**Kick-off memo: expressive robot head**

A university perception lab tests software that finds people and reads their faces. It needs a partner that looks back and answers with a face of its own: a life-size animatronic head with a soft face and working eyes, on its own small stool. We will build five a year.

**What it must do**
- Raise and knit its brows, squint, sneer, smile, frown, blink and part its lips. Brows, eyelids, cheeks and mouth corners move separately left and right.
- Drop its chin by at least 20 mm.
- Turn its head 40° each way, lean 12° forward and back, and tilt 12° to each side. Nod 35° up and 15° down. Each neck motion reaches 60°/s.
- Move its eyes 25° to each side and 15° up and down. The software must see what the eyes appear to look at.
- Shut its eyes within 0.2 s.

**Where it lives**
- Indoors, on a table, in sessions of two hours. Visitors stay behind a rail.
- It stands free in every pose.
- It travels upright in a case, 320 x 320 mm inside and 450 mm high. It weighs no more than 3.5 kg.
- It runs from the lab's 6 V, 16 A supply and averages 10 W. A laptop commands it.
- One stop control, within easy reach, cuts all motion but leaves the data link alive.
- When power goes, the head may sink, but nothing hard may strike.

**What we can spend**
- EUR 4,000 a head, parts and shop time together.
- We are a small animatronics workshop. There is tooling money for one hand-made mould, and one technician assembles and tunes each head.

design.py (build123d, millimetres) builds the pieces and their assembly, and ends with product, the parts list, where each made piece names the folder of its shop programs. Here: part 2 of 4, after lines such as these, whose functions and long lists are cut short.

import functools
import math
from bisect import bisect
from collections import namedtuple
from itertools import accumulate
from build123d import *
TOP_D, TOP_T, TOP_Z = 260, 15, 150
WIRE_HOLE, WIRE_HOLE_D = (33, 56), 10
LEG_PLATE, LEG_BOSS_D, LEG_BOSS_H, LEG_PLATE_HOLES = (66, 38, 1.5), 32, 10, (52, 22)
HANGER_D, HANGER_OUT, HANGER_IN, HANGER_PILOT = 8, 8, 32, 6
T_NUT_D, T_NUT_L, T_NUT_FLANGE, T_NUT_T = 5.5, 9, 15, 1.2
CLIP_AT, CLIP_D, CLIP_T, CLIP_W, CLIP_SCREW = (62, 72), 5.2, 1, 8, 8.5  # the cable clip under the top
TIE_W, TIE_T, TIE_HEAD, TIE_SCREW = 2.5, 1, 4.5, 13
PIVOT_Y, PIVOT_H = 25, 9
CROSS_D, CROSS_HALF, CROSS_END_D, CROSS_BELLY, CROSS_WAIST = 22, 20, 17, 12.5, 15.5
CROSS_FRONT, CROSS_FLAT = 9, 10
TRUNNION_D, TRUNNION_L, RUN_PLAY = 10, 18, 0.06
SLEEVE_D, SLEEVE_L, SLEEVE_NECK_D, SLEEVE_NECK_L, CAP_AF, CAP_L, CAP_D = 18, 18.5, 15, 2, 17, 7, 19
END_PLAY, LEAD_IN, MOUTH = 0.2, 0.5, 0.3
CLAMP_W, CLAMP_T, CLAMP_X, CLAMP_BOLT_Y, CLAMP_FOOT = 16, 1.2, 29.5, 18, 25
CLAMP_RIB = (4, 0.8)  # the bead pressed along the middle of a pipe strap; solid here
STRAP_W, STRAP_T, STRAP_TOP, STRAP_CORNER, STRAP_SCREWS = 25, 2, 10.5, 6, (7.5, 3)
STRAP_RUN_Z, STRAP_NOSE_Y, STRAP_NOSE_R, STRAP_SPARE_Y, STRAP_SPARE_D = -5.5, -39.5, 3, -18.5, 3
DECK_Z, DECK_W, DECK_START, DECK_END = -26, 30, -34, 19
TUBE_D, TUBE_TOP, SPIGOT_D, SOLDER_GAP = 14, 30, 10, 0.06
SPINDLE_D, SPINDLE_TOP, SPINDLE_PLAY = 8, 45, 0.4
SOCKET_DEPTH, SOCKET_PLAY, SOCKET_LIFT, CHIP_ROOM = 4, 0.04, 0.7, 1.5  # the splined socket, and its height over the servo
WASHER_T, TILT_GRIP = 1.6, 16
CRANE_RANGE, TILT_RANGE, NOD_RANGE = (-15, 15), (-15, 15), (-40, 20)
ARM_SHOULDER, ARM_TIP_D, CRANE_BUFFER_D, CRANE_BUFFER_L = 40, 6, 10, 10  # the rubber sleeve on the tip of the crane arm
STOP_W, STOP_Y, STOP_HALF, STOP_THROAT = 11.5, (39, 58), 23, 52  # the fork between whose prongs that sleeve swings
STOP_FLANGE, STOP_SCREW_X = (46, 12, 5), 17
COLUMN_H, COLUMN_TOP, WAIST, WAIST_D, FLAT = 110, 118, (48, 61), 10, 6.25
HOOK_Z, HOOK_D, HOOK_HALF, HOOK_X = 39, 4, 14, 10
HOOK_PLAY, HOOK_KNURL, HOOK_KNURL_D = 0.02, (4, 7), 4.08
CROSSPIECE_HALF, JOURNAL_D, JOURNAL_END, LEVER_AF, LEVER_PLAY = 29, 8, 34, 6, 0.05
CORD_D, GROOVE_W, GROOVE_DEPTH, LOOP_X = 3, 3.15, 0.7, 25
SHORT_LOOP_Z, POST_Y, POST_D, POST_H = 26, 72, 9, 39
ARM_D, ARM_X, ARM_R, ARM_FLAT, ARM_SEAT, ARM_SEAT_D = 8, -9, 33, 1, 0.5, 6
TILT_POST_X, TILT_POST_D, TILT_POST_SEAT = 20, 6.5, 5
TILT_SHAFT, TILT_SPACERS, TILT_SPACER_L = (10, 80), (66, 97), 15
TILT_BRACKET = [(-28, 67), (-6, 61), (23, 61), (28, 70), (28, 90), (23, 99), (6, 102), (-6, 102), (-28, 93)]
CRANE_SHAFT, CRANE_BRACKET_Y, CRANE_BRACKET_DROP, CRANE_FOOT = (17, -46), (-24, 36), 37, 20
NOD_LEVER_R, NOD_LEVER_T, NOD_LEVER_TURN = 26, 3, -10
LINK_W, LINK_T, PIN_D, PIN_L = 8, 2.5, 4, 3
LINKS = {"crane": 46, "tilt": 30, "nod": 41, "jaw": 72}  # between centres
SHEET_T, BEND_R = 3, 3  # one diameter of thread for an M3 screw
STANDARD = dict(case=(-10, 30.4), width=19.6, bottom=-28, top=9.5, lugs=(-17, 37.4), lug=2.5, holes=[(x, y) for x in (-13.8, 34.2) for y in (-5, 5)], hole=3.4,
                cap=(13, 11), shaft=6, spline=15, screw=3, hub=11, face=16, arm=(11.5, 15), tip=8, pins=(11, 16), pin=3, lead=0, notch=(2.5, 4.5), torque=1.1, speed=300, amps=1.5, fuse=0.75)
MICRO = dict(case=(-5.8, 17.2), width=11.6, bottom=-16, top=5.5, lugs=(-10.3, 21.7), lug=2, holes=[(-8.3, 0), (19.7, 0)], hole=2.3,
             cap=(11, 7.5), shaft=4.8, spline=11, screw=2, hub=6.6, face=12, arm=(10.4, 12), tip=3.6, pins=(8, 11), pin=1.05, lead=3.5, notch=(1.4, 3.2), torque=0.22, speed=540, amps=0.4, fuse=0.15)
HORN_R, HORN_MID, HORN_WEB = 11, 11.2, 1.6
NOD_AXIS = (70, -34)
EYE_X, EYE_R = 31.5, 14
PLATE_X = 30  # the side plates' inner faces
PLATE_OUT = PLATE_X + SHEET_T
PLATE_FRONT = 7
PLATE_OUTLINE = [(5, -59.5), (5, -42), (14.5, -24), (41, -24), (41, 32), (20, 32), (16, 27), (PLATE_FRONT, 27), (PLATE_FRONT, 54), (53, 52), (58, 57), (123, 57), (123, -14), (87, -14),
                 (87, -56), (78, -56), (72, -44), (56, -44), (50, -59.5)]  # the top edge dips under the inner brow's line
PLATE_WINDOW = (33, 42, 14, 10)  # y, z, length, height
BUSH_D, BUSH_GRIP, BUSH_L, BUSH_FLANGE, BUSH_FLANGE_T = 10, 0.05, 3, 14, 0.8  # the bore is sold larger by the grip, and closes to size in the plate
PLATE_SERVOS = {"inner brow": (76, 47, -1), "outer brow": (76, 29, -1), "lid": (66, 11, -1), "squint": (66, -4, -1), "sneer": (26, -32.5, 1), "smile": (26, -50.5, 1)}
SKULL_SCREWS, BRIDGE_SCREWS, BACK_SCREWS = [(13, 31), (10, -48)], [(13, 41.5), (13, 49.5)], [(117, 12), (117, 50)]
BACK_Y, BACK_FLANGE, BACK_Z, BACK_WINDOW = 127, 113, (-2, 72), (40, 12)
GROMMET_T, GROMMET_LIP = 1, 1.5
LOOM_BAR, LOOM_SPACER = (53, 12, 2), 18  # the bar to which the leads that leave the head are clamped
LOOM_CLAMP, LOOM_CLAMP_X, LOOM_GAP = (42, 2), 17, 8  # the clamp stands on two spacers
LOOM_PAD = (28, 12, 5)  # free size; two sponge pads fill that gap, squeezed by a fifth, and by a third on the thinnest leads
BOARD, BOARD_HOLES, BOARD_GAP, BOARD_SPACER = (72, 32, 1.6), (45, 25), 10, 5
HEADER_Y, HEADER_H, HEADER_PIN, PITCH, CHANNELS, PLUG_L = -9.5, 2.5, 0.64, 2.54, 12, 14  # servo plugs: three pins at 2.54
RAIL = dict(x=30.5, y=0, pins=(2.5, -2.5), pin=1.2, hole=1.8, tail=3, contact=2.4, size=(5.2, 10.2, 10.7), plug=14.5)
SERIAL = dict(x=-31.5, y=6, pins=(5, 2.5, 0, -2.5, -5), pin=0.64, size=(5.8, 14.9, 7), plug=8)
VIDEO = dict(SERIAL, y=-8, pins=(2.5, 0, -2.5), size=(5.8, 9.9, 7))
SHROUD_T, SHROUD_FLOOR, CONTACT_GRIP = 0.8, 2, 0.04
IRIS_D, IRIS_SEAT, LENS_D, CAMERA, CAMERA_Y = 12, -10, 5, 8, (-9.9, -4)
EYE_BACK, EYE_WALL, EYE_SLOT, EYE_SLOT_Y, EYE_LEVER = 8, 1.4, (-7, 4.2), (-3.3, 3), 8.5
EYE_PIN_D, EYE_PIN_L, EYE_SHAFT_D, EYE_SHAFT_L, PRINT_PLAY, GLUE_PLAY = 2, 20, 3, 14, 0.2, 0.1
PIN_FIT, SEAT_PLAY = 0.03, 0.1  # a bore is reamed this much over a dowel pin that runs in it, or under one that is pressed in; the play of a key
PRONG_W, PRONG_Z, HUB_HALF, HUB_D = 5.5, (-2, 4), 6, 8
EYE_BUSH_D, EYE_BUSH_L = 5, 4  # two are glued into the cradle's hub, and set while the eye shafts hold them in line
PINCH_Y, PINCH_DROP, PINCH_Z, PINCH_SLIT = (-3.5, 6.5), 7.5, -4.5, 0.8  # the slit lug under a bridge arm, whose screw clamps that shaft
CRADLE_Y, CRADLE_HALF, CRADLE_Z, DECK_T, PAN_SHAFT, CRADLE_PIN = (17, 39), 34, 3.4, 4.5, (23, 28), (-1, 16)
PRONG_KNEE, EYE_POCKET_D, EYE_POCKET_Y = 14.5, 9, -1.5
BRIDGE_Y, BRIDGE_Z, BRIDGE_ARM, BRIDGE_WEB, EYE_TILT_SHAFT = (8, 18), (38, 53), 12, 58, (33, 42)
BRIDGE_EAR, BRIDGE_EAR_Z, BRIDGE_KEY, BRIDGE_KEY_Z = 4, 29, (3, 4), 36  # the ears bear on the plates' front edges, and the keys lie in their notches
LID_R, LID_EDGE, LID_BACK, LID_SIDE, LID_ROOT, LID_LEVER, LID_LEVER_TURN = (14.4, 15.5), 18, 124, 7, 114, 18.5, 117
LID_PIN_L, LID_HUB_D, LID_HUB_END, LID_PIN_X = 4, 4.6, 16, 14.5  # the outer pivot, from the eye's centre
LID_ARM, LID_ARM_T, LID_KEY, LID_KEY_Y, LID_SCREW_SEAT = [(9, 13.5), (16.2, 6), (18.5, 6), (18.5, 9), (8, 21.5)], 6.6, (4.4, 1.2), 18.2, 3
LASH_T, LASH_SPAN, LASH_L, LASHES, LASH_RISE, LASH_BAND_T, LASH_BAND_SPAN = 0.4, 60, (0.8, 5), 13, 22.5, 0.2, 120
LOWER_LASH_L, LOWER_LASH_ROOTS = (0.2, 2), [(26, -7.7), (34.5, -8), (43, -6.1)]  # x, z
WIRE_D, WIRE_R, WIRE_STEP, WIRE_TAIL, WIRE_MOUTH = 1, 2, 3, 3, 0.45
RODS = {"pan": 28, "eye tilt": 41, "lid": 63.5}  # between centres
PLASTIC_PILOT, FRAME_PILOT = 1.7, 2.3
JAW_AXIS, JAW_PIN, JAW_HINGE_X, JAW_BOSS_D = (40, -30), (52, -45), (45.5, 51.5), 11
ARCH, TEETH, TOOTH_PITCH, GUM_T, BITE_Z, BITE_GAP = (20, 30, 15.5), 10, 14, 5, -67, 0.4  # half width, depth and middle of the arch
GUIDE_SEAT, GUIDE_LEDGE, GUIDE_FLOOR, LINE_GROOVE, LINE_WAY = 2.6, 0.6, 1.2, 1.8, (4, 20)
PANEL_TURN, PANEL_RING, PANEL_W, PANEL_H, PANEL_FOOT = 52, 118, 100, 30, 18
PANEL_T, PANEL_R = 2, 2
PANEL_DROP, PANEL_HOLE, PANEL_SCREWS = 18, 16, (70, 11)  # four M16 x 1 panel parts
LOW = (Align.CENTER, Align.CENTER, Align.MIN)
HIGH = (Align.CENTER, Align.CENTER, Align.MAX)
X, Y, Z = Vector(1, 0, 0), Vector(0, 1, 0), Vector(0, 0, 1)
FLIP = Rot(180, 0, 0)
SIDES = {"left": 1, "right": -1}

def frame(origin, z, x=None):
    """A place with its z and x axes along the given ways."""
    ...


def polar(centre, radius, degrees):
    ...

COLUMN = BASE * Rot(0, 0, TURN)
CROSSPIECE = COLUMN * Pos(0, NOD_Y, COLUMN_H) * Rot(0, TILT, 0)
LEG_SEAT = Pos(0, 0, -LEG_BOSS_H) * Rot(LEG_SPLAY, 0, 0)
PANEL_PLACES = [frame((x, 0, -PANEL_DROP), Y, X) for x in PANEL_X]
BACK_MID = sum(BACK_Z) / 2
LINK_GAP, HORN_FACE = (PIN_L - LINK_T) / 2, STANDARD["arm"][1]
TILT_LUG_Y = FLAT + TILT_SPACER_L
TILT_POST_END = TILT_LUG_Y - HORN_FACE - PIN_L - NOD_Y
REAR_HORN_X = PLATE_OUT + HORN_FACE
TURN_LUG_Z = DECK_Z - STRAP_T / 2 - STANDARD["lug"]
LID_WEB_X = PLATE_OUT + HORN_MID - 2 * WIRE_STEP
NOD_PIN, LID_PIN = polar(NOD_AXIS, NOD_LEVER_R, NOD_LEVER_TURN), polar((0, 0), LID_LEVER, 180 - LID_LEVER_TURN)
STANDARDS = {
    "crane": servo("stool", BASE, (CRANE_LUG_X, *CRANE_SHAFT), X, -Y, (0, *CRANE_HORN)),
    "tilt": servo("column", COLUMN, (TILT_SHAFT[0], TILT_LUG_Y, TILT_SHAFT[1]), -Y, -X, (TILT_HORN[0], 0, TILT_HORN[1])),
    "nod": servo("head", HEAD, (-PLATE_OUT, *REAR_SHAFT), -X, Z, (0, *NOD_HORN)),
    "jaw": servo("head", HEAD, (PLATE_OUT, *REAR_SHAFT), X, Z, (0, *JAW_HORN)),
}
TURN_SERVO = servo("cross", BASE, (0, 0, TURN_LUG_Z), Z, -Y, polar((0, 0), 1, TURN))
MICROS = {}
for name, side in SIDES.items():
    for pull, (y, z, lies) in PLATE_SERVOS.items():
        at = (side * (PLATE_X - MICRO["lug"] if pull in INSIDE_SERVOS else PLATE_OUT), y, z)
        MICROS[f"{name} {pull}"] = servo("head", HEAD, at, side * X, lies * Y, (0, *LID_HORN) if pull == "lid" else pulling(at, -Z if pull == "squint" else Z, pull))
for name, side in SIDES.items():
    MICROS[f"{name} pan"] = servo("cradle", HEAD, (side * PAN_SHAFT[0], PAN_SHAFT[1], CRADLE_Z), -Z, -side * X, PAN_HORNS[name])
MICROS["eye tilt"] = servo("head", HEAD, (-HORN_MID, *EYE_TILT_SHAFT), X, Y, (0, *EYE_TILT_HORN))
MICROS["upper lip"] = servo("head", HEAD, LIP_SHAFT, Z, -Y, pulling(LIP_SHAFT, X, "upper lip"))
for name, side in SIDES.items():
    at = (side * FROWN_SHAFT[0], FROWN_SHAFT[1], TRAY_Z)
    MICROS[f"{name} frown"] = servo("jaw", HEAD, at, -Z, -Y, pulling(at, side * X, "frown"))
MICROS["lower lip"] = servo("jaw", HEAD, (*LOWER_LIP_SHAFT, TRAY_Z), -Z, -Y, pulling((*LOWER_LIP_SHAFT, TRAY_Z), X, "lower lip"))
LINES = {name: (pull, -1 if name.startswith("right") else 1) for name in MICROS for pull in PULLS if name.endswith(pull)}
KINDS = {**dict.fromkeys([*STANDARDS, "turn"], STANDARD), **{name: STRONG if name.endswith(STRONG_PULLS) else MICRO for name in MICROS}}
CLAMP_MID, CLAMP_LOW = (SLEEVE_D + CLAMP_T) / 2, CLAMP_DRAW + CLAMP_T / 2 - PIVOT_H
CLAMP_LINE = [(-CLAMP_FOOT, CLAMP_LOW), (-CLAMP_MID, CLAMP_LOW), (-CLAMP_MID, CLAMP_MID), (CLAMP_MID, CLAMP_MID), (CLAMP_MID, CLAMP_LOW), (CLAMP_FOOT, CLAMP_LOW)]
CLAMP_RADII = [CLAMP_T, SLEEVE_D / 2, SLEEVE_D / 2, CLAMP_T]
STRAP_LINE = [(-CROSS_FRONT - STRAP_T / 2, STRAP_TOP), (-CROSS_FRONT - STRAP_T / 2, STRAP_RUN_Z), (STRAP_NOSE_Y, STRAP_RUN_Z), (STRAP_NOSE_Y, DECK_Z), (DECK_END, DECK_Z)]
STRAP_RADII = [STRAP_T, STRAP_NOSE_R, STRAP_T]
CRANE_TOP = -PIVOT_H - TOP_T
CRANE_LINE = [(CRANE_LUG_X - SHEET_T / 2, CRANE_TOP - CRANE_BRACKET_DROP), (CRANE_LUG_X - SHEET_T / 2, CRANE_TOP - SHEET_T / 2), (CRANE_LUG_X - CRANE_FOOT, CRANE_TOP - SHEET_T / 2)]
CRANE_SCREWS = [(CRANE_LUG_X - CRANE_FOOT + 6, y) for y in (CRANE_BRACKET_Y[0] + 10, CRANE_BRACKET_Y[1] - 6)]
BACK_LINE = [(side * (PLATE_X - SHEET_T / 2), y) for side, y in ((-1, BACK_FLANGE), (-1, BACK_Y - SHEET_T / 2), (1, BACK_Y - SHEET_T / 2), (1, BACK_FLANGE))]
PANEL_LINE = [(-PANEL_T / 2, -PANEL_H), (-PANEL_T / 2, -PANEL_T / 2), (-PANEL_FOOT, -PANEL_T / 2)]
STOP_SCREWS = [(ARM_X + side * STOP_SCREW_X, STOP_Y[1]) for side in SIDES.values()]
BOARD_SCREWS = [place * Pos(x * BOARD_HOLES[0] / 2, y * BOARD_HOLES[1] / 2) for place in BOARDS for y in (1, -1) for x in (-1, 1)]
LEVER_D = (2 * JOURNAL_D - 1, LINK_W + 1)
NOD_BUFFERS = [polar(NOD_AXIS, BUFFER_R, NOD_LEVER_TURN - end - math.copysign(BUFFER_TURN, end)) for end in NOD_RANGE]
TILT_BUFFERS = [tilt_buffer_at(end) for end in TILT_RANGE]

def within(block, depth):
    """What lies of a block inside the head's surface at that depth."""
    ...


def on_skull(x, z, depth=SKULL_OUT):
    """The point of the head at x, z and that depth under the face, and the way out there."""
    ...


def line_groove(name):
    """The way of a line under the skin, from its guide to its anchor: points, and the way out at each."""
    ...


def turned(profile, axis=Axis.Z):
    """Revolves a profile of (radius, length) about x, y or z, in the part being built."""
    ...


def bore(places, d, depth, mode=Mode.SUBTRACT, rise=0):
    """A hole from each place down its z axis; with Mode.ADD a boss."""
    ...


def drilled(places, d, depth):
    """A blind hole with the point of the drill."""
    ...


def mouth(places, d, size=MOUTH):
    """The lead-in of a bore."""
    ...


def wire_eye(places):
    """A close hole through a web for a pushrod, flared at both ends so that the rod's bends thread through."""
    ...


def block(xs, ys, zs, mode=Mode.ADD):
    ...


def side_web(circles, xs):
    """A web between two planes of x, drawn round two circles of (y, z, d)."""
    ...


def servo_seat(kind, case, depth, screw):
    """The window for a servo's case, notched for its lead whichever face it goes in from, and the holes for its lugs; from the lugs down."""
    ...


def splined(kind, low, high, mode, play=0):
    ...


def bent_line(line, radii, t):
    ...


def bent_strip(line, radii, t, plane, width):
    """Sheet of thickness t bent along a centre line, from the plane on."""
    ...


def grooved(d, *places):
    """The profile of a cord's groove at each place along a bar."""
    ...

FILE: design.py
def make_leg_plate():
    with BuildPart() as plate:
        with Locations(LEG_SEAT):
            Cylinder(LEG_BOSS_D / 2, 2 * LEG_BOSS_H, align=LOW)
        split(bisect_by=Plane.XY, keep=Keep.BOTTOM)
        with BuildSketch():
            RectangleRounded(*LEG_PLATE[:2], 5)
            with GridLocations(*LEG_PLATE_HOLES, 2, 2):
                Circle(2, mode=Mode.SUBTRACT)
        extrude(amount=-LEG_PLATE[2])
        bore([LEG_SEAT * Rot(180, 0, 0)], HANGER_D, 2 * LEG_BOSS_H)
    return plate.part


def make_hanger_bolt():
    with BuildPart() as bolt:
        turned([(0, HANGER_OUT), (HANGER_D / 2 - 1, HANGER_OUT), (HANGER_D / 2, HANGER_OUT - 1), (HANGER_D / 2, 6 - HANGER_IN), (0, -HANGER_IN)])
    return bolt.part


def make_t_nut():
    with BuildPart() as nut:
        turned([(2, 0), (T_NUT_FLANGE / 2, 0), (T_NUT_FLANGE / 2, T_NUT_T), (T_NUT_D / 2, T_NUT_T), (T_NUT_D / 2, T_NUT_L), (2, T_NUT_L)])
    return nut.part


POST_PROFILE = [(2.25, 0), (POST_D / 2, 0), *grooved(POST_D, PIVOT_H + SHORT_LOOP_Z), (POST_D / 2, POST_H), (2.25, POST_H)]


def make_loop_post():
    with BuildPart() as post:
        turned(POST_PROFILE)
    return post.part


def make_socket_panel():
    with BuildPart() as panel:
        bent_strip(PANEL_LINE, [PANEL_R], PANEL_T, Plane.YZ.offset(-PANEL_W / 2), PANEL_W)
        bore(PANEL_PLACES, PANEL_HOLE + 0.2, PANEL_T)
        bore([Pos(x * PANEL_SCREWS[0] / 2, -PANEL_SCREWS[1]) for x in (-1, 1)], 4, PANEL_T)
    return panel.part


def panel_part(front, depth, tags):
    """A part for a 16 mm panel hole: the profile of its front, the length of its thread, its solder tags."""
    with BuildPart() as part:
        turned([(0, -depth), (PANEL_HOLE / 2, -depth), (PANEL_HOLE / 2, 0), *front])
        with Locations((0, 0, -depth)), PolarLocations(TAG_RING, tags):
            Cylinder(0.8, TAG_L, align=HIGH)
    return part.part


SOCKET_FRONT = [(9.5, 0), (9.5, 2), (8, 2), (8, 7), (6.5, 7), (6.5, 1), (0, 1)]
PANEL_DEPTH, TAG_RING, TAG_L = 18, 3.5, 4


def make_power_socket():
    return panel_part(SOCKET_FRONT, PANEL_DEPTH, 2)


def make_data_socket():
    return panel_part(SOCKET_FRONT, PANEL_DEPTH, len(SERIAL["pins"]))


def make_fuse_holder():
    return panel_part([(9.5, 0), (9.5, 2), (7, 2), (6.5, 11), (0, 11)], PANEL_DEPTH, 2)


def make_stop_button():
    return panel_part([(9.5, 0), (9.5, 3), (5, 3), (5, 9), (11, 9), (11, 13), (7, 16), (0, 16)], PANEL_DEPTH, 2)


def make_panel_nut():
    with BuildPart() as nut:
        with BuildSketch():
            RegularPolygon(9.5, 6, major_radius=False, rotation=30)
            Circle(PANEL_HOLE / 2, mode=Mode.SUBTRACT)
        extrude(amount=3)
    return nut.part


def make_cable_clip():
    """It lies under the top, and the leads run along x."""
    with BuildPart() as clip:
        block((-CLIP_W / 2, CLIP_W / 2), (0, CLIP_SCREW + CLIP_W / 2), (-2 * CLIP_T, 0))
        for d, mode in ((CLIP_D + 2 * CLIP_T, Mode.ADD), (CLIP_D, Mode.SUBTRACT)):
            bore([frame((CLIP_W / 2, 0, -CLIP_T - CLIP_D / 2), X)], d, CLIP_W, mode)
        bore([Pos(0, CLIP_SCREW)], 4, 2 * CLIP_T)
    return clip.part


def cable_tie(width, height, radius):
    """Drawn tight round a room of that size, with its head on +x."""
    with BuildPart() as tie:
        with BuildSketch():
            RectangleRounded(width + 2 * TIE_T, height + 2 * TIE_T, radius + TIE_T)
            with Locations((width / 2, 0)):
                Rectangle(TIE_HEAD - 1, TIE_HEAD, align=(Align.MIN, Align.MIN))
            RectangleRounded(width, height, radius, mode=Mode.SUBTRACT)
        extrude(amount=TIE_W / 2, both=True)
    return tie.part


def make_stop_tie():
    """Screwed down by its eye and drawn round the leads under the wire hole, so that no pull reaches the solder tags."""
    band = cable_tie(WIRE_HOLE_D, WIRE_HOLE_D, WIRE_HOLE_D / 2 - 0.5)
    with BuildPart() as tie:
        add(band)
        with BuildSketch(Plane.XY.offset(TIE_W / 2)):
            with Locations((TIE_SCREW - 1.5, 0)):
                SlotCenterToCenter(3, CLIP_W)
            with Locations((TIE_SCREW, 0)):
                Circle(2, mode=Mode.SUBTRACT)
        extrude(amount=-2 * CLIP_T)
    return tie.part


# ======== Neck
TRUNNION_R, TRUNNION_END = (TRUNNION_D - RUN_PLAY) / 2, CROSS_HALF + TRUNNION_L
CROSS_SIDE = [(CROSS_D / 2, CROSS_BELLY), (CROSS_END_D / 2, CROSS_WAIST), (CROSS_END_D / 2, CROSS_HALF), (TRUNNION_R, CROSS_HALF), (TRUNNION_R, TRUNNION_END - LEAD_IN), (TRUNNION_R - LEAD_IN, TRUNNION_END), (0, TRUNNION_END)]
STRAP_HOLES = [frame((x * STRAP_SCREWS[0], -CROSS_FRONT, STRAP_SCREWS[1]), -Y) for x in (-1, 1)]
STRAP_THREAD = 7


def make_cross():
    with BuildPart() as cross:
        turned([(r, -x) for r, x in CROSS_SIDE[::-1]] + CROSS_SIDE, Axis.X)
        block((-TRUNNION_END, TRUNNION_END), (-CROSS_FRONT, CROSS_D), (-CROSS_FLAT, CROSS_FLAT), Mode.INTERSECT)
        bore([Pos(0, 0, CROSS_FLAT)], SPIGOT_D, 2 * CROSS_FLAT)
        mouth([Pos(0, 0, CROSS_FLAT)], SPIGOT_D)
        drilled(STRAP_HOLES, 3, STRAP_THREAD)
        drilled([frame((ARM_X, CROSS_D / 2, 0), Y)], ARM_SEAT_D, CROSS_D / 2 - ARM_SEAT)
    return cross.part


SLEEVE_END, SLEEVE_BORE = SLEEVE_L + SLEEVE_NECK_L + CAP_L, TRUNNION_L + 3
SLEEVE_PROFILE = [(0, 0), (SLEEVE_D / 2 - LEAD_IN, 0), (SLEEVE_D / 2, LEAD_IN), (SLEEVE_D / 2, SLEEVE_L), (SLEEVE_NECK_D / 2, SLEEVE_L), (SLEEVE_NECK_D / 2, SLEEVE_L + SLEEVE_NECK_L),
                  (CAP_D / 2, SLEEVE_L + SLEEVE_NECK_L), (CAP_D / 2, SLEEVE_END - 1), (CAP_D / 2 - 1.5, SLEEVE_END), (0, SLEEVE_END)]


def make_pivot_sleeve():
    """The bearing of the crane axis, closed by a hexagon like a pipe cap."""
    with BuildPart() as sleeve:
        turned(SLEEVE_PROFILE)
        with BuildSketch(Plane.XY.offset(SLEEVE_END)):
            Circle(CAP_D)
            RegularPolygon(CAP_AF / 2, 6, major_radius=False, mode=Mode.SUBTRACT)
        extrude(amount=-CAP_L, mode=Mode.SUBTRACT)
        drilled([frame((0, 0, 0), -Z)], TRUNNION_D, SLEEVE_BORE)
        mouth([FLIP], TRUNNION_D)
    return sleeve.part


def make_pipe_strap():
    outside, root = SLEEVE_D / 2 + CLAMP_T, CLAMP_LOW + 2 * CLAMP_T
    arch = Plane.YZ * bent_line([(-outside, root), (-outside, outside), (outside, outside), (outside, root)], [outside] * 2, 0)
    with BuildPart() as strap:
        bent_strip(CLAMP_LINE, CLAMP_RADII, CLAMP_T, Plane.YZ.offset(-CLAMP_W / 2), CLAMP_W)
        chamfer([e for end in (0, -1) for e in strap.edges().filter_by(Axis.Z).group_by(Axis.Y)[end]], 3)
        bore([Pos(0, y * CLAMP_BOLT_Y, CLAMP_LOW + CLAMP_T / 2) for y in (-1, 1)], 4.5, CLAMP_T)
        with BuildSketch(Plane.XY.offset(root)):
            with Locations((0, -outside)):
                Ellipse(CLAMP_RIB[0] / 2, CLAMP_RIB[1])
        sweep(path=arch)
    return strap.part


def make_servo_strap():
    """The grey strap on the front of the cross: it bends down into the slot and carries the turn servo."""
    with BuildPart() as strap:
        bent_strip(STRAP_LINE, STRAP_RADII, STRAP_T, Plane.YZ.offset(-STRAP_W / 2), STRAP_W)
        chamfer(strap.edges().filter_by(Axis.Y).group_by(Axis.Z)[-1], STRAP_CORNER)
        block((-DECK_W / 2, DECK_W / 2), (DECK_START, DECK_END), (DECK_Z - STRAP_T / 2, DECK_Z + STRAP_T / 2))
        bore([place * Pos(0, 0, STRAP_T) for place in STRAP_HOLES], 3.4, STRAP_T)
        bore([Pos(side * STRAP_SCREWS[0], STRAP_SPARE_Y, STRAP_RUN_Z + STRAP_T / 2) for side in SIDES.values()], STRAP_SPARE_D, STRAP_T)
        servo_seat(STANDARD, TURN_SERVO["case"] * Pos(0, 0, STANDARD["lug"] + STRAP_T), STRAP_T, 2)
    return strap.part


SPIGOT_R = (SPIGOT_D - SOLDER_GAP) / 2
TUBE_PROFILE = [(SPINDLE_D / 2, -CROSS_FLAT), (SPIGOT_R - 0.3, -CROSS_FLAT), (SPIGOT_R, 0.3 - CROSS_FLAT), (SPIGOT_R, CROSS_FLAT), (TUBE_D / 2, CROSS_FLAT), *grooved(TUBE_D, SHORT_LOOP_Z), (TUBE_D / 2, TUBE_TOP), (SPINDLE_D / 2, TUBE_TOP)]


def make_neck_tube():
    with BuildPart() as tube:
        turned(TUBE_PROFILE)
        mouth([Pos(0, 0, -CROSS_FLAT) * FLIP, Pos(0, 0, TUBE_TOP)], SPINDLE_D)
    return tube.part


SPINDLE_R, SPINDLE_HEAD = (SPINDLE_D - RUN_PLAY) / 2, (TURN_LUG_Z + STANDARD["cap"][1] + SOCKET_LIFT, -CROSS_FLAT - SPINDLE_PLAY)
SPINDLE_PROFILE = [(0, SPINDLE_HEAD[0]), (TUBE_D / 2, SPINDLE_HEAD[0]), (TUBE_D / 2, SPINDLE_HEAD[1]), (SPINDLE_R, SPINDLE_HEAD[1]), (SPINDLE_R, SPINDLE_TOP - LEAD_IN), (SPINDLE_R - LEAD_IN, SPINDLE_TOP), (0, SPINDLE_TOP)]
SOCKET_PILOT, HOOK_HOLE = 5.5, frame((TUBE_D / 2, 0, HOOK_Z), X)


def make_spindle():
    """Runs in the neck tube; its head sits on the turn servo's spline, and is free along it."""
    with BuildPart() as spindle:
        turned(SPINDLE_PROFILE)
        bore([frame((0, 0, SPINDLE_HEAD[0]), -Z)], SOCKET_PILOT, SOCKET_DEPTH + CHIP_ROOM)
        splined(STANDARD, SPINDLE_HEAD[0], SPINDLE_HEAD[0] + SOCKET_DEPTH, Mode.SUBTRACT, SOCKET_PLAY)
        mouth([Pos(0, 0, SPINDLE_HEAD[0]) * FLIP], SOCKET_PILOT)
        bore([HOOK_HOLE], HOOK_D, TUBE_D)
    return spindle.part


COLUMN_FOOT = TUBE_TOP + WASHER_T
COLUMN_PROFILE = [(0, COLUMN_FOOT), (TUBE_D / 2, COLUMN_FOOT), (TUBE_D / 2, WAIST[0] - 1), (WAIST_D / 2, WAIST[0] + 2), (WAIST_D / 2, WAIST[1] - 3), (TUBE_D / 2, WAIST[1]),
                  (TUBE_D / 2, COLUMN_TOP - 1.5), (TUBE_D / 2 - 1.5, COLUMN_TOP), (0, COLUMN_TOP)]


def make_column():
    with BuildPart() as column:
        turned(COLUMN_PROFILE)
        for side in (-1, 1):
            block((-TUBE_D, TUBE_D), (side * FLAT, side * TUBE_D), (WAIST[1] - 2, COLUMN_TOP), Mode.SUBTRACT)
        bore([frame((0, 0, COLUMN_FOOT), -Z)], SPINDLE_D, SPINDLE_TOP + 1 - COLUMN_FOOT)
        mouth([Pos(0, 0, COLUMN_FOOT) * FLIP], SPINDLE_D)
        bore([HOOK_HOLE], HOOK_D, TUBE_D)
        bore([frame((0, FLAT, COLUMN_H), Y)], 6, TUBE_D)
        mouth([frame((0, FLAT, COLUMN_H), Y)], 6)
        bore([frame((0, FLAT, z), Y) for z in TILT_SPACERS], 3, TUBE_D)
    return column.part


HOOK_R = (HOOK_D - HOOK_PLAY) / 2
HOOK_BAND = [(HOOK_R, HOOK_KNURL[0] - 0.2), (HOOK_KNURL_D / 2, HOOK_KNURL[0]), (HOOK_KNURL_D / 2, HOOK_KNURL[1] - 0.2), (HOOK_R, HOOK_KNURL[1])]
HOOK_PROFILE = [(0, -HOOK_HALF), (HOOK_R - 0.3, -HOOK_HALF), (HOOK_R, 0.3 - HOOK_HALF), *grooved(2 * HOOK_R, -HOOK_X), *HOOK_BAND, *grooved(2 * HOOK_R, HOOK_X), (HOOK_R, HOOK_HALF), (0, HOOK_HALF)]


def make_hook_pin():
    """Pins the column to the spindle; a knurled band holds it in one wall of the column, and the long loops hook into its grooves."""
    with BuildPart() as pin:
        turned(HOOK_PROFILE, Axis.X)
    return pin.part


JOURNAL_R, LEVER_X, LEVER_THREAD = (JOURNAL_D - RUN_PLAY) / 2, NOD_LEVER_T - REAR_HORN_X, 10
CROSSPIECE_PROFILE = [(0, 0.1 - REAR_HORN_X), (JOURNAL_R, 0.1 - REAR_HORN_X), (JOURNAL_R, -CROSSPIECE_HALF), (TUBE_D / 2, -CROSSPIECE_HALF), *grooved(TUBE_D, -LOOP_X, LOOP_X), (TUBE_D / 2, CROSSPIECE_HALF),
                      (JOURNAL_R, CROSSPIECE_HALF), (JOURNAL_R, JOURNAL_END - LEAD_IN), (JOURNAL_R - LEAD_IN, JOURNAL_END), (0, JOURNAL_END)]


def make_crosspiece():
    with BuildPart() as bar:
        turned(CROSSPIECE_PROFILE, Axis.X)
        block((-CROSSPIECE_HALF, CROSSPIECE_HALF), (FLAT, TUBE_D), (-TUBE_D, TUBE_D), Mode.SUBTRACT)
        for side in (-1, 1):
            block((-REAR_HORN_X, LEVER_X), (side * LEVER_AF / 2, side * JOURNAL_D), (-JOURNAL_D, JOURNAL_D), Mode.SUBTRACT)
        bore([frame((0, FLAT, 0), Y), frame((TILT_POST_X, FLAT, 0), Y)], 5, TUBE_D)
        drilled([frame((0.1 - REAR_HORN_X, 0, 0), -X)], 4, LEVER_THREAD)
    return bar.part


POST_R = (TILT_POST_SEAT - SOLDER_GAP) / 2
TILT_POST_PROFILE = [(0, LEAD_IN - FLAT), (POST_R - LEAD_IN, LEAD_IN - FLAT), (POST_R, 2 * LEAD_IN - FLAT), (POST_R, FLAT), (TILT_POST_D / 2, FLAT), (TILT_POST_D / 2, TILT_POST_END), (0, TILT_POST_END)]
POST_THREAD = 6.5


def make_tilt_post():
    with BuildPart() as post:
        turned(TILT_POST_PROFILE, Axis.Y)
        drilled([frame((0, TILT_POST_END, 0), Y)], 3, POST_THREAD)
    return post.part


ARM_END = ARM_SHOULDER + CRANE_BUFFER_L
ARM_HALF = (ARM_SEAT_D - SOLDER_GAP) / 2
ARM_PROFILE = [(0, ARM_SEAT + LEAD_IN), (ARM_HALF - LEAD_IN, ARM_SEAT + LEAD_IN), (ARM_HALF, ARM_SEAT + 2 * LEAD_IN), (ARM_HALF, CROSS_D / 2), (ARM_D / 2, CROSS_D / 2),
               (ARM_D / 2, ARM_SHOULDER), (ARM_TIP_D / 2, ARM_SHOULDER), (ARM_TIP_D / 2, ARM_END - LEAD_IN), (ARM_TIP_D / 2 - LEAD_IN, ARM_END), (0, ARM_END)]


def make_crane_arm():
    """Carries the crane's link on its flat, and the buffer on its tip."""
    with BuildPart() as arm:
        turned(ARM_PROFILE, Axis.Y)
        block((-ARM_D, -ARM_FLAT), (ARM_R - LINK_W, ARM_R + LINK_W), (-ARM_D, ARM_D), Mode.SUBTRACT)
        bore([frame((-ARM_FLAT, ARM_R, 0), -X)], 3, ARM_D)
    return arm.part

def make_crane_bracket():
    with BuildPart() as bracket:
        bent_strip(CRANE_LINE, [BEND_R], SHEET_T, Plane.XZ.offset(-CRANE_BRACKET_Y[1]), CRANE_BRACKET_Y[1] - CRANE_BRACKET_Y[0])
        servo_seat(STANDARD, STANDARDS["crane"]["case"], SHEET_T, 3)
        bore([Pos(x, y, CRANE_TOP) for x, y in CRANE_SCREWS], 4, SHEET_T)
    return bracket.part


def make_crane_stop():
    """A fork in the tail of the slot, screwed to the top; at each end of the crane the arm's buffer lies flat on one of its prongs."""
    with BuildPart() as stop:
        with BuildSketch(mode=Mode.PRIVATE) as swing:
            Circle(STOP_THROAT)
            for end in CRANE_RANGE:
                with Locations(Rot(0, 0, end) * Pos(0, math.copysign(CRANE_BUFFER_D / 2 + STOP_THROAT, end))):
                    Rectangle(3 * STOP_THROAT, 2 * STOP_THROAT, mode=Mode.SUBTRACT)
        with BuildSketch(Plane.YZ.offset(ARM_X)) as fork:
            with Locations((sum(STOP_Y) / 2, 0)):
                RectangleRounded(STOP_Y[1] - STOP_Y[0], 2 * STOP_HALF, 3)
            add(swing.sketch_local, mode=Mode.SUBTRACT)
            fillet(fork.vertices().filter_by_position(Axis.X, ARM_SHOULDER + 2, STOP_THROAT - 1), 1)
        extrude(fork.sketch, STOP_W / 2, both=True)
        with BuildSketch(Plane.XY.offset(-PIVOT_H)) as flange:
            with Locations((ARM_X, STOP_Y[1])):
                RectangleRounded(*STOP_FLANGE[:2], 4)
            with Locations(*STOP_SCREWS):
                Circle(2, mode=Mode.SUBTRACT)
        extrude(flange.sketch, STOP_FLANGE[2])
    return stop.part


def make_tilt_bracket():
    with BuildPart() as bracket:
        with BuildSketch(Plane.XZ.offset(-TILT_LUG_Y)) as outline:
            Polygon(*TILT_BRACKET, align=None)
            fillet(outline.vertices(), 3)
            with Locations(*[(0, z) for z in TILT_SPACERS]):
                Circle(1.7, mode=Mode.SUBTRACT)
            with Locations(*TILT_BUFFERS):
                Circle(1.6, mode=Mode.SUBTRACT)
        extrude(amount=SHEET_T, dir=Y)
        servo_seat(STANDARD, STANDARDS["tilt"]["case"], SHEET_T, 3)
    return bracket.part


def make_nod_lever():
    with BuildPart() as lever:
        side_web([(0, 0, LEVER_D[0]), (*polar((0, 0), NOD_LEVER_R, NOD_LEVER_TURN), LEVER_D[1])], (-NOD_LEVER_T, 0))
        with BuildSketch(Plane.YZ):
            Circle((JOURNAL_D + LEVER_PLAY) / 2)
            Rectangle(LEVER_AF + LEVER_PLAY, 2 * JOURNAL_D, mode=Mode.INTERSECT)
            with Locations(polar((0, 0), NOD_LEVER_R, NOD_LEVER_TURN)):
                Circle(1.5)
        extrude(amount=-NOD_LEVER_T, mode=Mode.SUBTRACT)
    return lever.part


def link(length):
    with BuildPart() as bar:
        with BuildSketch(Plane.XY.offset(LINK_GAP)):
            with Locations((length / 2, 0)):
                SlotCenterToCenter(length, LINK_W)
            with Locations((0, 0), (length, 0)):
                Circle(PIN_D / 2, mode=Mode.SUBTRACT)
        extrude(amount=LINK_T)
    return bar.part


def make_crane_link():
    return link(LINKS["crane"])


def make_nod_link():
    return link(LINKS["nod"])


def make_tilt_link():
    return link(LINKS["tilt"])


def make_jaw_link():
    return link(LINKS["jaw"])


def elastic(start_d, end_d, length):
    """A loop of elastic cord, stretched over two grooves."""
    r0, r1 = ((d + CORD_D) / 2 - GROOVE_DEPTH for d in (start_d, end_d))
    lean = math.degrees(math.acos((r0 - r1) / length))
    with BuildPart() as loop:
        with BuildLine() as path:
            ThreePointArc(polar((0, 0), r0, lean), (-r0, 0), polar((0, 0), r0, -lean))
            Line(polar((0, 0), r0, -lean), polar((length, 0), r1, -lean))
            ThreePointArc(polar((length, 0), r1, -lean), (length + r1, 0), polar((length, 0), r1, lean))
            Line(polar((length, 0), r1, lean), polar((0, 0), r0, lean))
        with BuildSketch(Plane(origin=polar((0, 0), r0, lean), z_dir=polar((0, 0), 1, lean + 90))):
            Circle(CORD_D / 2)
        sweep(path=path.wire())
    return loop.part


# Each long loop runs from a groove of the crosspiece to one of the hook pin.
LOOP_ENDS = [((CROSSPIECE * Pos(side * LOOP_X, 0, 0)).position, (COLUMN * Pos(side * HOOK_X, 0, HOOK_Z)).position) for side in SIDES.values()]


def make_left_loop():
    return elastic(TUBE_D, HOOK_D, math.dist(*LOOP_ENDS[0]))


def make_right_loop():
    return elastic(TUBE_D, HOOK_D, math.dist(*LOOP_ENDS[1]))


def make_short_loop():
    return elastic(TUBE_D, POST_D, POST_Y)


# ======== Head frame
PLATE_SEATS = [frame((PLATE_OUT, y, z), X, lies * Y) for y, z, lies in PLATE_SERVOS.values()]


def make_side_plate():
    """Drawn as the left one; the right one is the same plate."""
    with BuildPart() as plate:
        with BuildSketch(Plane.YZ.offset(PLATE_X)) as outline:
            Polygon(*PLATE_OUTLINE, align=None)
            fillet(outline.vertices(), 3)
            with Locations(PLATE_WINDOW[:2]):
                RectangleRounded(*PLATE_WINDOW[2:], 4, mode=Mode.SUBTRACT)
            with Locations((PLATE_FRONT, BRIDGE_KEY_Z)):
                Rectangle(2 * (BRIDGE_KEY[0] + PRINT_PLAY), BRIDGE_KEY[1], mode=Mode.SUBTRACT)
            for places, d in (([NOD_AXIS], BUSH_D), (SKULL_SCREWS, 3), (BRIDGE_SCREWS + NOD_BUFFERS, 3.2), (BACK_SCREWS, 3.4)):
                with Locations(*places):
                    Circle(d / 2, mode=Mode.SUBTRACT)
        extrude(amount=SHEET_T, dir=X)
        for seat in PLATE_SEATS:
            servo_seat(MICRO, seat, SHEET_T, 2)
        servo_seat(STANDARD, STANDARDS["jaw"]["case"], SHEET_T, 3)
    return plate.part


BACK_HOLES = [frame((side * PLATE_X, y, z), side * X) for side in SIDES.values() for y, z in BACK_SCREWS]


def make_board_bracket():
    with BuildPart() as bracket:
        bent_strip(BACK_LINE, [BEND_R] * 2, SHEET_T, Plane.XY.offset(BACK_Z[0]), BACK_Z[1] - BACK_Z[0])
        with BuildSketch(Plane.XZ.offset(-BACK_Y)):
            with Locations((0, BACK_MID)):
                SlotOverall(*BACK_WINDOW)
        extrude(amount=SHEET_T, mode=Mode.SUBTRACT)
        bore(BACK_HOLES, 3, SHEET_T)
        bore([place * Pos(0, 0, -BOARD_SPACER) for place in BOARD_SCREWS], 2.5, SHEET_T)
    return bracket.part


def make_grommet():
    """Lines the bracket's window; z runs through the sheet."""
    with BuildPart() as grommet:
        for grow, low, high, mode in ((0, 0, SHEET_T, Mode.ADD), (GROMMET_LIP, -GROMMET_T, 0, Mode.ADD), (GROMMET_LIP, SHEET_T, SHEET_T + GROMMET_T, Mode.ADD), (-GROMMET_T, -GROMMET_T, SHEET_T + GROMMET_T, Mode.SUBTRACT)):
            with BuildSketch(Plane.XY.offset(low)):
                SlotOverall(*(side + 2 * grow for side in BACK_WINDOW))
            extrude(amount=high - low, mode=mode)
    return grommet.part


LOOM_POSTS = [Pos(side * LOOM_CLAMP_X, 0, LOOM_BAR[2]) for side in SIDES.values()]


def make_loom_bar():
    with BuildPart() as bar:
        with BuildSketch():
            RectangleRounded(*LOOM_BAR[:2], 3)
            with GridLocations(BOARD_HOLES[0], 0, 2, 1):
                Circle(1.45, mode=Mode.SUBTRACT)
        extrude(amount=LOOM_BAR[2])
        bore(LOOM_POSTS, 2.5, LOOM_BAR[2])
    return bar.part


def make_loom_clamp():
    with BuildPart() as clamp:
        with BuildSketch():
            RectangleRounded(LOOM_CLAMP[0], LOOM_BAR[1], 3)
            with GridLocations(2 * LOOM_CLAMP_X, 0, 2, 1):
                Circle(1.45, mode=Mode.SUBTRACT)
        extrude(amount=LOOM_CLAMP[1])
    return clamp.part


def make_loom_pad():
    """A plain strip of sponge, drawn as the clamp squeezes it round the leads."""
    with BuildPart() as pad:
        with BuildSketch(Plane.XZ):
            Rectangle(LOOM_PAD[0], LOOM_GAP / 2, align=(Align.CENTER, Align.MIN))
            for name, (across, _) in LOOM_WAYS.items():
                with Locations((across, LOOM_GAP / 2)):
                    if name in KINDS:
                        SlotOverall(3 * STANDARD_CORE, STANDARD_CORE, mode=Mode.SUBTRACT)
                    else:
                        Circle((POWER_D if name in RAIL_WAYS else DATA_D) / 2, mode=Mode.SUBTRACT)
        extrude(amount=LOOM_PAD[1] / 2, both=True)
    return pad.part


HEADER_PINS = [((k - (CHANNELS - 1) / 2) * PITCH, HEADER_Y + row * PITCH) for k in range(CHANNELS) for row in (-1, 0, 1)]


def make_servo_board():
    with BuildPart() as board:
        with BuildSketch():
            RectangleRounded(*BOARD[:2], 2)
            with GridLocations(*BOARD_HOLES, 2, 2):
                Circle(1.35, mode=Mode.SUBTRACT)
            with Locations(*[(RAIL["x"], y) for y in RAIL["pins"]]):
                Circle(RAIL["hole"] / 2, mode=Mode.SUBTRACT)
        extrude(amount=BOARD[2])
    return board.part


def make_servo_header():
    with BuildPart() as header:
        with Locations((0, HEADER_Y)):
            Box(CHANNELS * PITCH, 3 * PITCH, HEADER_H, align=LOW)
        with Locations(*HEADER_PINS):
            Box(HEADER_PIN, HEADER_PIN, HEADER_H + 6, align=LOW)
    return header.part


def make_servo_plug():
    with BuildPart() as plug:
        Box(PITCH - 0.1, 3 * PITCH, PLUG_L, align=LOW)
        chamfer(plug.edges().filter_by(Axis.Z).group_by(Axis.X)[-1], 0.6)
        with GridLocations(0, PITCH, 1, 3):
            Box(HEADER_PIN - CONTACT_GRIP, HEADER_PIN - CONTACT_GRIP, 7, align=LOW, mode=Mode.SUBTRACT)
    return plug.part


def keyed_outline(kind, play):
    """The room in a socket's shroud; one cut corner is the key."""
    with BuildSketch() as outline:
        Rectangle(*(side - 2 * SHROUD_T - play for side in kind["size"][:2]))
        chamfer(outline.vertices().sort_by(Axis((0, 0, 0), (1, 1, 0)))[-1], 1)
    return outline.sketch


def board_socket(kind, pins=Mode.ADD):
    room = keyed_outline(kind, 0).moved(Pos(0, 0, SHROUD_FLOOR))
    with BuildPart() as socket:
        Box(*kind["size"], align=LOW)
        extrude(room, kind["size"][2], mode=Mode.SUBTRACT)
        with Locations(*[(0, y) for y in kind["pins"]]):
            Box(kind["pin"], kind["pin"], kind["size"][2] - 0.5, align=LOW, mode=pins)
    return socket.part


def board_plug(kind, cavity, depth):
    outline = keyed_outline(kind, PRINT_PLAY)
    with BuildPart() as plug:
        extrude(outline, kind["plug"])
        with Locations(*[(0, y) for y in kind["pins"]]):
            Box(cavity, cavity, depth, align=LOW, mode=Mode.SUBTRACT)
    return plug.part


def make_rail_header():
    return board_socket(RAIL, Mode.SUBTRACT)


def make_rail_pin():
    with BuildPart() as pin:
        with Locations((0, 0, -RAIL["tail"])):
            Box(RAIL["pin"], RAIL["pin"], RAIL["tail"] + RAIL["size"][2] - 0.5, align=LOW)
    return pin.part


def make_rail_plug():
    return board_plug(RAIL, RAIL["contact"], RAIL["plug"])


def make_rail_contact():
    """The crimp terminal: it grips the pin below, and the wire above."""
    with BuildPart() as contact:
        Box(RAIL["contact"], RAIL["contact"], RAIL["plug"], align=LOW)
        Box(RAIL["pin"] - CONTACT_GRIP, RAIL["pin"] - CONTACT_GRIP, RAIL["size"][2] - SHROUD_FLOOR, align=LOW, mode=Mode.SUBTRACT)
    return contact.part


def make_serial_header():
    return board_socket(SERIAL)


def signal_plug(kind):
    return board_plug(kind, kind["pin"] - CONTACT_GRIP, kind["size"][2] - SHROUD_FLOOR)


def make_serial_plug():
    return signal_plug(SERIAL)


def make_camera_header():
    return board_socket(VIDEO)


def make_camera_plug():
    return signal_plug(VIDEO)


def make_nod_bush():
    inner, outer = ((d + BUSH_GRIP) / 2 for d in (JOURNAL_D, BUSH_D))
    with BuildPart() as bush:
        turned([(inner, -BUSH_FLANGE_T), (BUSH_FLANGE / 2, -BUSH_FLANGE_T), (BUSH_FLANGE / 2, 0), (outer, 0), (outer, BUSH_L), (inner, BUSH_L)])
    return bush.part


# ======== Eyes
# The holes for the pushrods, each on the face of its web.
CRADLE_EYE, LID_EYE = frame((HORN_WEB / 2, *CRADLE_PIN), X), frame((LID_WEB_X - EYE_X + HORN_WEB / 2, *LID_PIN), X)
PAN_EYES = [Pos(side * EYE_LEVER, 0, EYE_SLOT[0] - HORN_WEB) * FLIP for side in SIDES.values()]
HUB_ENDS, EYE_POLES = [frame((side * HUB_HALF, 0, 0), side * X) for side in SIDES.values()], [frame((0, 0, side * EYE_R), side * Z) for side in (-1, 1)]
PINCH_SEATS = [frame((side * (HUB_HALF + PRINT_PLAY + BRIDGE_ARM) / 2, PINCH_Y[0], PINCH_Z), -Y) for side in SIDES.values()]
# A lid's two hubs: the outer face, the diameter, the pin.
LID_HUBS = [(frame((BRIDGE_ARM + PRINT_PLAY - EYE_X, 0, 0), -X), HUB_D - 1.4, EYE_SHAFT_D), (frame((LID_HUB_END, 0, 0), X), LID_HUB_D, EYE_PIN_D)]


def make_eye_bridge():
    """Spans the side plates; its two arms clamp the eye shafts, and its web holds the eye tilt servo."""
    with BuildPart() as bridge:
        block((-PLATE_X, PLATE_X), BRIDGE_Y, BRIDGE_Z)
        for side in SIDES.values():
            arm = (side * (HUB_HALF + PRINT_PLAY), side * BRIDGE_ARM)
            side_web([(0, 0, HUB_D - 1), (2, 30, HUB_D)], arm)
            side_web([(2, 30, HUB_D), (sum(BRIDGE_Y) / 2, sum(BRIDGE_Z) / 2, HUB_D)], arm)
            block(arm, PINCH_Y, (-PINCH_DROP, 0))
            block(arm, (-PINCH_SLIT / 2, PINCH_SLIT / 2), (-PINCH_DROP, 0), Mode.SUBTRACT)
            root, inner, outer = (side * x for x in (PLATE_X - BRIDGE_EAR, PLATE_X, PLATE_OUT - PRINT_PLAY))
            block((root, inner), (PLATE_FRONT, BRIDGE_Y[0] + 1), (BRIDGE_EAR_Z, BRIDGE_Z[1]))
            block((root, outer), (PLATE_FRONT - BRIDGE_EAR, PLATE_FRONT), (BRIDGE_EAR_Z, BRIDGE_Z[1]))
            block((root, outer), (PLATE_FRONT, PLATE_FRONT + BRIDGE_KEY[0]), [BRIDGE_KEY_Z + k * (BRIDGE_KEY[1] - SEAT_PLAY) / 2 for k in (-1, 1)])
        block((-HORN_MID - DECK_T, -HORN_MID), (BRIDGE_Y[0], BRIDGE_WEB), (EYE_TILT_SHAFT[1] - 9, EYE_TILT_SHAFT[1] + 9))
        servo_seat(MICRO, MICROS["eye tilt"]["case"], DECK_T, PLASTIC_PILOT)
        bore([frame((BRIDGE_ARM, 0, 0), X)], EYE_SHAFT_D + PIN_FIT, 2 * BRIDGE_ARM)
        mouth([frame((side * BRIDGE_ARM, 0, 0), side * X) for side in SIDES.values()], EYE_SHAFT_D + PIN_FIT)
        bore(PINCH_SEATS, PLASTIC_PILOT, PINCH_Y[1] - PINCH_Y[0])
        bore(PINCH_SEATS, MICRO["hole"] + PRINT_PLAY, -PINCH_Y[0])
        bore([frame((side * PLATE_X, y, z), side * X) for side in SIDES.values() for y, z in BRIDGE_SCREWS], FRAME_PILOT, 10)
    return bridge.part


def make_eye_cradle():
    """Tilts on the eye shaft; a prong goes into each eyeball and has a square key for the lid's bracket, and the pan servos hang in its deck."""
    with BuildPart() as cradle:
        block((-CRADLE_HALF, CRADLE_HALF), CRADLE_Y, (CRADLE_Z, CRADLE_Z + DECK_T))
        side_web([(0, 0, HUB_D), (CRADLE_Y[0], CRADLE_Z + DECK_T / 2, DECK_T - 0.4)], (-HUB_HALF, HUB_HALF))
        side_web([(0, 0, HUB_D - 0.4), (*CRADLE_PIN, 5)], (-HORN_WEB / 2, HORN_WEB / 2))
        for side in SIDES.values():
            prong = (side * EYE_X - PRONG_W / 2, side * EYE_X + PRONG_W / 2)
            key = frame((side * (EYE_X + PRONG_W / 2 + LID_KEY[1]), LID_KEY_Y, 0), side * X, Y)
            block(prong, (0, CRADLE_Y[0]), PRONG_Z)
            block(prong, (PRONG_KNEE, CRADLE_Y[0] + DECK_T), (-LID_ARM_T / 2, CRADLE_Z + DECK_T))
            with Locations(key):
                Box(LID_KEY[0], *LID_KEY, align=HIGH)
            bore([key], PLASTIC_PILOT, LID_KEY[1] + PRONG_W)
            bore([Pos(side * EYE_X, 0, PRONG_Z[1])], PRONG_W, PRONG_Z[1] - PRONG_Z[0], Mode.ADD)
            bore([Pos(side * EYE_X, 0, PRONG_Z[1])], EYE_PIN_D - PIN_FIT, PRONG_Z[1] - PRONG_Z[0])
        for name in SIDES:
            servo_seat(MICRO, MICROS[f"{name} pan"]["case"], DECK_T, PLASTIC_PILOT)
        bore(HUB_ENDS[:1], EYE_SHAFT_D / 2, 2 * HUB_HALF)
        bore(HUB_ENDS, EYE_BUSH_D + GLUE_PLAY, EYE_BUSH_L)
        mouth(HUB_ENDS, EYE_BUSH_D + GLUE_PLAY)
        mouth([Pos(side * EYE_X, 0, PRONG_Z[0]) * FLIP for side in SIDES.values()], EYE_PIN_D - PIN_FIT)
        wire_eye([CRADLE_EYE])
    return cradle.part


def make_lid_bracket():
    """Reaches from the cradle round the eyeball, and holds the lid's outer pin. Drawn from the left eye's centre; turned over, it is the right one."""
    foot, (nose, _), (end, knee) = PRONG_W / 2, *LID_ARM[1:3]
    seat = frame((foot + LID_SCREW_SEAT, LID_KEY_Y, 0), X, Y)
    with BuildPart() as bracket:
        with BuildSketch():
            Polygon((foot, PRONG_KNEE + PRINT_PLAY), *LID_ARM, (foot, LID_ARM[-1][1]), align=None)
        extrude(amount=LID_ARM_T / 2, both=True)
        side_web([(0, 0, LID_HUB_D), (knee - 0.5, 0, LID_ARM_T - 0.4)], (nose, end))
        with Locations(frame((foot, LID_KEY_Y, 0), X, Y)):
            Box(LID_KEY[0] + SEAT_PLAY, LID_KEY[0] + SEAT_PLAY, LID_KEY[1], align=LOW, mode=Mode.SUBTRACT)
        bore([seat], MICRO["hole"], LID_SCREW_SEAT)
        bore([seat * FLIP], LID_HUB_D, end)
        bore([frame((end, 0, 0), X)], EYE_PIN_D - PIN_FIT, end - nose)
        mouth([frame((end, 0, 0), X)], EYE_PIN_D - PIN_FIT)
    return bracket.part


def make_eyeball():
    """The camera goes in from the front, the prong and the pushrod from behind. It looks along -y, and comes off when its pin is driven out."""
    pocket = (-CAMERA / 2 - GLUE_PLAY, CAMERA / 2 + GLUE_PLAY)
    with BuildPart() as ball:
        Sphere(EYE_R - EYE_WALL)
        block((-EYE_R, EYE_R), (EYE_SLOT_Y[0], EYE_R), EYE_SLOT, Mode.INTERSECT)
        room = ball.part
        Sphere(EYE_R, rotation=(0, 0, 90))
        add(room, mode=Mode.SUBTRACT)
        block((-EYE_R, EYE_R), (EYE_BACK, EYE_R), (-EYE_R, EYE_R), Mode.SUBTRACT)
        block((-EYE_R, EYE_R), (EYE_SLOT_Y[1], EYE_R), EYE_SLOT, Mode.SUBTRACT)
        bore([Pos(0, 0, PRONG_Z[0] - PRINT_PLAY)], PRONG_W, EYE_R / 2, Mode.ADD)
        bore([frame((0, -EYE_R, 0), -Y)], IRIS_D + GLUE_PLAY, EYE_R + IRIS_SEAT)
        block(pocket, (-EYE_R, EYE_SLOT_Y[0]), pocket, Mode.SUBTRACT)
        bore(EYE_POLES[:1], EYE_PIN_D + PIN_FIT, 2 * EYE_R)
        mouth(EYE_POLES, EYE_PIN_D + PIN_FIT)
        wire_eye(PAN_EYES)
        bore([Pos(side * EYE_LEVER, EYE_POCKET_Y, EYE_SLOT[0] - HORN_WEB) for side in SIDES.values()], EYE_POCKET_D, EYE_R)
    return ball.part


def make_iris():
    """The bezel that closes the camera's pocket and centres its lens."""
    with BuildPart() as iris:
        Sphere(EYE_R, rotation=(90, 0, 0))
        bore([frame((0, -EYE_R, 0), -Y)], IRIS_D, EYE_R + IRIS_SEAT, Mode.INTERSECT)
        bore([frame((0, -EYE_R, 0), -Y)], LENS_D + GLUE_PLAY, EYE_R)
    return iris.part


def make_camera():
    with BuildPart() as camera:
        block((-CAMERA / 2, CAMERA / 2), CAMERA_Y, (-CAMERA / 2, CAMERA / 2))
        bore([frame((0, 0.3 - EYE_R, 0), -Y)], LENS_D, EYE_R + CAMERA_Y[0], Mode.ADD)
    return camera.part


def eye_shell(radii, side, edge, back):
    """A piece of a hollow ball between two heights in degrees, which ends so many degrees short of each corner of the eye."""
    with BuildSketch(Plane.XY.rotated((180 - back, 0, 0))) as section:
        Circle(radii[1])
        Circle(radii[0], mode=Mode.SUBTRACT)
        Polygon((0, 0), *[polar((0, 0), 3 * EYE_R, turn) for turn in (side, 90, 180 - side)], align=None, mode=Mode.INTERSECT)
    revolve(section.sketch, axis=Axis.X, revolution_arc=back - edge)


def make_left_lid():
    """A stiff shell over the eyeball, with a hub at each corner of the eye and a lever behind."""
    web = LID_WEB_X - EYE_X
    with BuildPart() as lid:
        eye_shell((LID_R[0] - 1, LID_R[1]), LID_SIDE, LID_EDGE, LID_BACK)
        side_web([(*polar((0, 0), LID_R[0] - 1.5, 180 - LID_ROOT), 6), (*LID_PIN, 4.2)], (web - HORN_WEB / 2, web + HORN_WEB / 2))
        for place, d, _ in LID_HUBS:
            bore([place], d, EYE_R / 2, Mode.ADD)
        Sphere(LID_R[0], rotation=(90, 0, -90), mode=Mode.SUBTRACT)
        for place, _, pin in LID_HUBS:
            bore([place], pin + PIN_FIT, EYE_R / 2)
            mouth([place], pin + PIN_FIT, pin / 10)
        wire_eye([LID_EYE])
    return lid.part


def make_right_lid():
    left = make_left_lid()
    with BuildPart() as lid:
        add(left)
        mirror(about=Plane.YZ, mode=Mode.REPLACE)
    return lid.part


def lash_comb(root, span, lengths):
    """Lashes that stand out toward -y from an arc of that radius, shorter toward its ends."""
    shares = [k / (2 * LASHES) for k in range(2 * LASHES + 1)]
    radii = [root + lengths[0] + k % 2 * (lengths[1] - lengths[0]) * 4 * share * (1 - share) for k, share in enumerate(shares)]
    with BuildSketch() as comb:
        Polygon((0, 0), *[polar((0, 0), radius, span * (share - 0.5) - 90) for radius, share in zip(radii, shares)], align=None)
        Circle(root, mode=Mode.SUBTRACT)
    extrude(comb.sketch, LASH_T / 2, both=True)


def make_lashes():
    """Their band is glued along the lid's edge."""
    with BuildPart() as lashes:
        eye_shell((LID_R[1], LID_R[1] + LASH_BAND_T), 90 - LASH_BAND_SPAN / 2, LID_EDGE - LASH_RISE, 1.5)
        lash_comb(LID_R[1] + LASH_BAND_T / 2, LASH_SPAN, LASH_L)
    return lashes.part


def lower_lash_line(side):
    return Edge.make_three_point_arc(*[on_skull(side * x, z, 0)[0] for x, z in LOWER_LASH_ROOTS[::side]])


def lower_lash_place(side):
    line = lower_lash_line(side)
    return frame(line.arc_center, line.normal(), line % 0.5)


def make_lower_lashes():
    line = lower_lash_line(1)
    with BuildPart() as lashes:
        lash_comb(line.radius, math.degrees(line.length / line.radius), LOWER_LASH_L)
    return lashes.part


def rod_line(name):
    """A pushrod's corners (x, z): a Z through the horn, and a second one through the lever, so that neither end can lift out. A lid's rod hooks back, away from the eyeball."""
    length, (end, tail) = RODS[name], (-3 * WIRE_STEP, -WIRE_TAIL) if name == "lid" else (WIRE_STEP, WIRE_TAIL)
    return [(-WIRE_TAIL, WIRE_STEP), (0, WIRE_STEP), (0, -WIRE_STEP), (length, -WIRE_STEP), (length, end), (length + tail, end)]


def pushrod(name):
    path = Plane.XZ * bent_line(rod_line(name), [WIRE_R] * 4, 0)
    with BuildPart() as rod:
        with BuildSketch(Plane.YZ.offset(-WIRE_TAIL)):
            with Locations((0, WIRE_STEP)):
                Circle(WIRE_D / 2)
        sweep(path=path)
    return rod.part


def make_pan_rod():
    return pushrod("pan")


def make_eye_tilt_rod():
    return pushrod("eye tilt")


def make_lid_rod():
    return pushrod("lid")


# ======== Skull, jaw and skin
def side_block(outline, radius):
    with BuildPart() as prism:
        with BuildSketch(Plane.YZ) as side:
            Polygon(*outline, align=None)
            fillet(side.vertices().filter_by_position(Axis.X, 0, TOP_D), radius)
        extrude(amount=100, both=True)
    return prism.solid()


@functools.cache
def skull_room(depth):
    """All that lies deeper than that under the face, as far as skull and jaw reach."""
    return within(side_block([(-50, 70), (20, 70), (52, 30), (82, -28), (103, -75), (103, -106), (40, -116), (-50, -116)], 1), depth)


SKULL_BOSSES = [frame((side * PLATE_OUT, y, z), -side * X) for side in SIDES.values() for y, z in SKULL_SCREWS]
JAW_PIVOTS = [frame((side * JAW_HINGE_X[1], *JAW_AXIS), side * X) for side in SIDES.values()]
TOOTH_TURNS = [math.radians((k - (TEETH - 1) / 2) * TOOTH_PITCH) for k in range(TEETH)]
TOOTH_SPOTS = [(ARCH[0] * math.sin(turn), ARCH[2] - ARCH[1] * math.cos(turn)) for turn in TOOTH_TURNS]
PEGS = TOOTH_SPOTS[1], TOOTH_SPOTS[-2]


def lines_of(body):
    return [name for name in LINES if MICROS[name]["body"] == body]


@functools.cache
def groove_room(name):
    path = Edge.make_spline([point for point, _ in line_groove(name)])
    with BuildPart() as groove:
        with BuildSketch(Plane(origin=path @ 0, z_dir=path % 0)):
            Circle(LINE_GROOVE / 2)
        sweep(path=path)
    return groove.part
